**Background**

Builders of small CNC routers and mills buy ball screws with a flanged nut, then need something to join that nut to the moving carriage. We want to sell them a ball screw nut housing for 16 mm screws, supplied alone, without nut or screws. We are a machining shop working in aluminium and steel. We have no blasting plant and no staff for assembly work.

**Goals**

- Carry 1.5 kN of thrust in either direction, with a factor of 1.5 against yield.
- Hold its place on the carriage up to twice that thrust. Customers' plates have no dowel holes or keyways.
- Go on and come off with the nut still on its screw.
- Weigh no more than 150 g, since it travels with the axis.
- Have an even, matt silver outside that withstands coolant mist and workshop air.
- Cost at most 6 euros to make, at 20,000 a year.

**Constraints**

- Nut: DIN 69051 form B. Body 28 g6, 40 mm long behind the flange. Flange 48 mm across, 40 mm over its flats, 10 mm thick, with six 5.5 mm holes on a 38 mm circle, at 0 and ±45° on each side. The flats lie parallel to the carriage plate.
- Carriage plate: four 5.5 mm holes, 40 mm across by 24 mm along the screw, the first row 8 mm behind the flange's seat. The plate ends at that seat.
- Screw axis 20 mm from the plate, within 0.05 mm. Flange seat square to the nut's body within 0.02 mm.
- Room: 60 mm wide, 45 mm along the screw, 45 mm out from the plate. On the side away from the plate, frame braces at 45° pass 27 mm from the screw axis on both sides.
- Metric coarse threads to ISO 261.

# The design

## What the thrust asks for

The screw pushes or pulls with 1.5 kN, 20 mm from the carriage plate. That gives a tipping moment of 1500 N × 0.020 m = 30 N m. Shared between two rows of screws 24 mm apart, it is 30 / 0.024 = 1250 N a row, or about 625 N a screw.

These are small loads for a part of this size. The harder demands are ten screws around a 28 mm bore, and a seat accurate enough for a ball nut.

## One block, or something lighter

| Layout | At the brief's sizes | Result |
|---|---|---|
| Closed block, threaded from the flange and plate sides | Every screw finds solid metal | Chosen |
| Block split at the screw axis | The joint runs through the two level flange holes; adds screws and assembly | Rejected |
| L-bracket, its foot under the nut | The body's underside is 20 − 14 = 6 mm from the plate, so a flat foot gives under 6 mm of thread | Rejected |
| Feet with screws put in from above | An 8.5 mm screw head at 20 mm from the centre leaves a wall of 20 − 4.25 − 14 = 1.75 mm beside the bore, and under 4 mm of thread for the level flange screws | Rejected |

The closed block has to slide over the end of the screw, so one end support must come off first. The nut can stay where it is: the bore is 28 mm all the way through, without a lip, and the 16 mm screw passes easily.

## Fitting ten threads around the bore

The interfaces fix the hole positions. The outside follows from the metal they need.

- **Width 52 mm.** The mounting holes lie 20 mm from the centre. Add 3 mm for half a countersink and 2 mm for the rounded edge, and 1 mm of flat remains on each side. At 48 mm wide, the countersinks would run into the rounding.
- **Height 40 mm.** The axis height leaves 6 mm under the bore. The same 6 mm goes above it.
- **Length 40 mm.** This covers the nut's body and puts the mounting rows 8 mm from each end.
- **Bevels 12 × 12 mm.** The upper flange threads have 19 − 2.5 − 14 = 2.5 mm of metal towards the bore. A 12 mm bevel lies 24.0 mm from the axis and leaves the same 2.5 mm outside the thread. At 14 mm only 1.1 mm would remain. The bevels also clear the braces, which a square corner, 32.5 mm out along the 45° line, would hit.

The threads come closest inside the block. Each front mounting hole passes a lower flange hole at right angles. Their axes are 20 − 13.4 = 6.6 mm apart, which leaves about 1.6 mm between the threads.

## Thread depths that stay apart

All ten holes are blind M5 × 0.8, tapped directly in the block and countersunk to 6 mm. The drill runs 3 mm past each thread to give the tap room.

The flange threads are 12 mm deep. An M5 × 20 screw through the 10 mm flange enters 10 mm and has 2 mm to spare.

The mounting threads are 10 mm deep. Their drill points end 13.8 mm above the mounting face, below the level flange threads, which start at 17.5 mm. The customer must therefore choose carriage screws that enter 9 to 10 mm. A longer one jams at the end of the thread before it clamps.

## Holding the carriage by friction

Without dowels or keys, preload must carry the thrust. Four class 10.9 screws at 7 N m give about 7 / (0.185 × 0.005) = 7.6 kN each. With a friction coefficient of 0.15, the joint slips at 4 × 7.6 × 0.15 = 4.6 kN, three times the thrust.

These threads are the most heavily stressed part of the block. With 9 mm of entry, 8.5 mm engages beyond the countersink. Preload and tipping together give (7600 + 625) / (π × 5 × 8.5 × 0.8) = 77 MPa in shear.

## Metal and blank

At about 50 cm³, steel would weigh 390 g, so the mass limit calls for aluminium. I choose 6061-T6. It yields at about 240 MPa, or 140 MPa in shear, and it anodises to a clear silver.

The block has one section along its length, so the cost aim decides the blank:

- **Solid bar:** 52 × 40 × 42 mm weighs 236 g, and about 100 g of it becomes chips.
- **Die casting:** it needs draft, while the bore, seats and threads must be machined anyway. Casting alloys rich in silicon also anodise grey.
- **Hollow extrusion:** the die gives the bevels, the 2 mm long edges and a rough bore. A 42 mm blank weighs about 150 g plus machining stock. At 20,000 a year that is some three tonnes, enough to pay for a die.

| Piece | Count | Material | Process |
|---|---|---|---|
| Housing | 1 | Aluminium 6061-T6 | Hollow extrusion sawn to 42 mm, milled in three set-ups, tumbled, clear anodised |

The profile holds only about ±0.3 mm, so the bore and mounting face carry stock for milling. The sawn ends have 1 mm each to face off.

## Keeping the seat square and the bore round

1. Mounting face up: face it, then drill, countersink and tap its four holes.
2. Rear end up: face it and chamfer the bore.
3. Flange end up: face it, drill, countersink and tap six holes, finish the bore to 28 H7 with a boring head, and chamfer its mouth.

Flange face, bore and hole circle share the last clamping, so squareness doesn't depend on re-clamping. H7 with a g6 body gives 0.007 to 0.041 mm of clearance.

The 6 mm walls are the danger here: flat jaws across them would squeeze the bore out of round. In set-ups 2 and 3 one soft jaw lies flat on the mounting face, and the other is a vee that grips the bevels and stays clear of the top. I estimate 2 µm of distortion at 5 kN, against the 21 µm of H7, still to be measured. With friction of 0.15 on both jaws, that force holds at least 1.5 kN.

The vee centres the bore on the bevels, while set-up 1 locates on a side. The mounting pattern may therefore sit 0.15 mm off centre. The plate's 5.5 mm holes take this up, and about 1.4 mm still separates the closest threads.

## A matt skin and a bright bore

Without blasting, tumbling gives the even matt. It also breaks the end outlines by about 0.2 mm, where a milled chamfer would run uneven on the extruded outline. Clear anodising of about 10 µm follows. About a third of the film grows outwards, so bore and threads are plugged, as they are for tumbling. This is handwork, accepted to keep the fit.

## Fitting it to the machine

Nothing is bought in or assembled here. The customer:

1. slides the housing over the screw and onto the nut, with the flange's flats parallel to the mounting face;
2. tightens six M5 × 20 screws crosswise to 4 N m;
3. mounts the screw in its supports, parallel to the rails;
4. fits the carriage screws loosely, runs the axis so that the housing settles, then tightens them to 7 N m.

## Check against the brief

| Target | Verdict |
|---|---|
| 1.5 kN, factor 1.5 against yield | Met: 140 / 77 = 1.8 at the mounting threads. With all the thrust in one side wall at axis height, shear is 1500 / 405 = 3.7 MPa |
| No slip up to 3 kN | To be tested: 4.6 kN calculated at friction 0.15 and full tightening torque, but only 3.0 kN if coolant lowers the friction to 0.10, which leaves nothing for scatter in the preload. A mounting face with more grip, or a higher torque that the threads still bear, must be worked out before release |
| Nut stays on its screw | Met; one end support must come off |
| 150 g | Met: 135 g |
| Room 60 × 45 × 45 mm | Met: 52 wide, 40 long, 40 high |
| Braces 27 mm from the axis | Met: 24.0 mm |
| Nut and plate patterns, ISO 261 threads | Met: M5 at all ten positions |
| Axis height ±0.05 mm, seat square within 0.02 mm | To be tested on first parts |
| Matt, resistant surface | To be tested |
| 6 euros at 20,000 a year | Not costed; the extrusion, the single piece and the threads without inserts serve it, but the die, the three set-ups and the plugging by hand have yet to be priced, and release waits for that |

The weak spots are the grip on the carriage if coolant gets into the joint, the 1.6 mm between crossing threads, which makes drill position matter, the thin walls under clamping, and the narrow choice of carriage screw length.

design.py (build123d, millimetres) builds the pieces and their assembly, and ends with product, the parts list, where each made piece names the folder of its shop programs. Its other words: bodies: what moves as one, the first standing still; order: each copy with the way it comes from, and how far; stands: false if it is held, hung or bolted down; mounted: what a wall, door or bench holds; part_of: the larger machine; yearly: how many are made in a year; spec: the ratings, loads, sizes and flows of such a product.

FILE: design.py
"""Ball screw nut housing: an extruded aluminium block that joins a flanged ball nut to a carriage."""
from math import cos, radians, sin, tan

from build123d import *


# Block: the flange face is y = 0, the mounting face z = 0
WIDTH = 52
HEIGHT = 40
LENGTH = 40
BEVEL = 12
EDGE_RADIUS = 2  # the six long edges
EDGE_BREAK = 0.2  # outline of both ends, rounded by deburring

# Seat of a ball nut 16, DIN 69051 form B: body 28 g6, flange 48 with six holes of 5.5
AXIS_HEIGHT = HEIGHT / 2
BORE = 28  # H7
BORE_CHAMFER = 0.5  # both mouths
BOLT_CIRCLE = 38
BOLT_STEP = 45  # degrees above and below the level holes

# Tapped holes: M5 x 0.8, ISO 261, 6H
THREAD = 5
PITCH = 0.8
TAP_DRILL = THREAD - PITCH
COUNTERSINK = 6
DRILL_POINT = 140  # degrees
POINT_LENGTH = TAP_DRILL / 2 / tan(radians(DRILL_POINT / 2))
DRILL_PAST = 3  # full diameter beyond the thread
FLANGE_THREAD_DEPTH = 12
MOUNT_THREAD_DEPTH = 10

# Four holes for the carriage screws, in the mounting face
MOUNT_ACROSS = 40
MOUNT_ALONG = 24

THRUST = 1500  # N, in work

# (x, z) from the axis, and (x, y) from the middle of the mounting face
FLANGE_HOLES = [(BOLT_CIRCLE / 2 * cos(radians(side + step)), BOLT_CIRCLE / 2 * sin(radians(side + step)))
                for side in (0, 180) for step in (-BOLT_STEP, 0, BOLT_STEP)]
MOUNT_HOLES = [(i * MOUNT_ACROSS / 2, j * MOUNT_ALONG / 2) for i, j in ((1, 1), (1, -1), (-1, -1), (-1, 1))]

FLANGE_FACE = Plane.XZ.shift_origin((0, 0, AXIS_HEIGHT))
MOUNT_FACE = Plane((0, LENGTH / 2, 0), x_dir=(1, 0, 0), z_dir=(0, 0, -1))


def tapped_hole(depth):
    """A blind, countersunk hole: its mouth at the origin, its drill point toward -z."""
    drilled = depth + DRILL_PAST
    with BuildPart() as hole:
        with BuildSketch(Plane.XZ):
            Polygon((0, 0), (0, -drilled - POINT_LENGTH), (TAP_DRILL / 2, -drilled), (TAP_DRILL / 2, -depth),
                    (THREAD / 2, -depth), (THREAD / 2, (THREAD - COUNTERSINK) / 2), (COUNTERSINK / 2, 0), align=None)
        revolve(axis=Axis.Z)
    return hole.part


def make_housing():
    flange_hole = tapped_hole(FLANGE_THREAD_DEPTH)
    mount_hole = tapped_hole(MOUNT_THREAD_DEPTH)
    with BuildPart() as housing:
        # Extruded section
        with BuildSketch(Plane.XZ) as section:
            Rectangle(WIDTH, HEIGHT, align=(Align.CENTER, Align.MIN))
            chamfer(section.vertices().group_by(Axis.Y)[-1], BEVEL)
            fillet(section.vertices(), EDGE_RADIUS)
        extrude(amount=-LENGTH)
        fillet(housing.faces().filter_by(Axis.Y).edges(), EDGE_BREAK)

        # Bore for the nut's body
        with Locations(FLANGE_FACE):
            Hole(BORE / 2)
        chamfer(housing.edges(Select.LAST).filter_by(GeomType.CIRCLE), BORE_CHAMFER)

        # Holes for the nut's flange screws
        with Locations(FLANGE_FACE), Locations(*FLANGE_HOLES):
            add(flange_hole, mode=Mode.SUBTRACT)

        # Holes for the carriage screws
        with Locations(MOUNT_FACE), Locations(*MOUNT_HOLES):
            add(mount_hole, mode=Mode.SUBTRACT)
    return housing.part


if __name__ == "__main__":
    assembly = Compound(children=[
        Location((0, 0, 0)) * make_housing(),  # Housing-1
    ])

product = {
    "name": "Ball screw nut housing",
    "yearly": 20000,
    "part_of": "ball screw axis of a CNC machine",
    # Matt outside, bright bore. The matt is tumbled, as the shop has no bead blasting
    "pieces": {"Housing": {"folder": "housing", "material": "aluminium 6061-T6", "finish": "anodised aluminium"}},
    "bodies": {"housing": ["Housing-1"]},
    "order": [{"put": ["Housing-1"]}],
    "stands": False,
    "mounted": ["Housing-1"],  # to the carriage, by four M5 screws of class 10.9 at 7 N m, which are not supplied
    "spec": {
        "size": [WIDTH, LENGTH, HEIGHT],
        "grams": 135,
        "mates": [["Housing-1", "nut housing 16", [0, 0, AXIS_HEIGHT], [0, -1, 0]],
                  *[["Housing-1", f"M{THREAD}", [x, LENGTH / 2 + y, 0], [0, 0, -1]] for x, y in MOUNT_HOLES]],
        # The thrust acts either way, through the flange and its six screws; here all of it pushes at one screw
        "loads": [{"on": "Housing-1", "newtons": THRUST, "way": [0, 1, 0], "at": [BOLT_CIRCLE / 2, 0, AXIS_HEIGHT]}],
    },
}
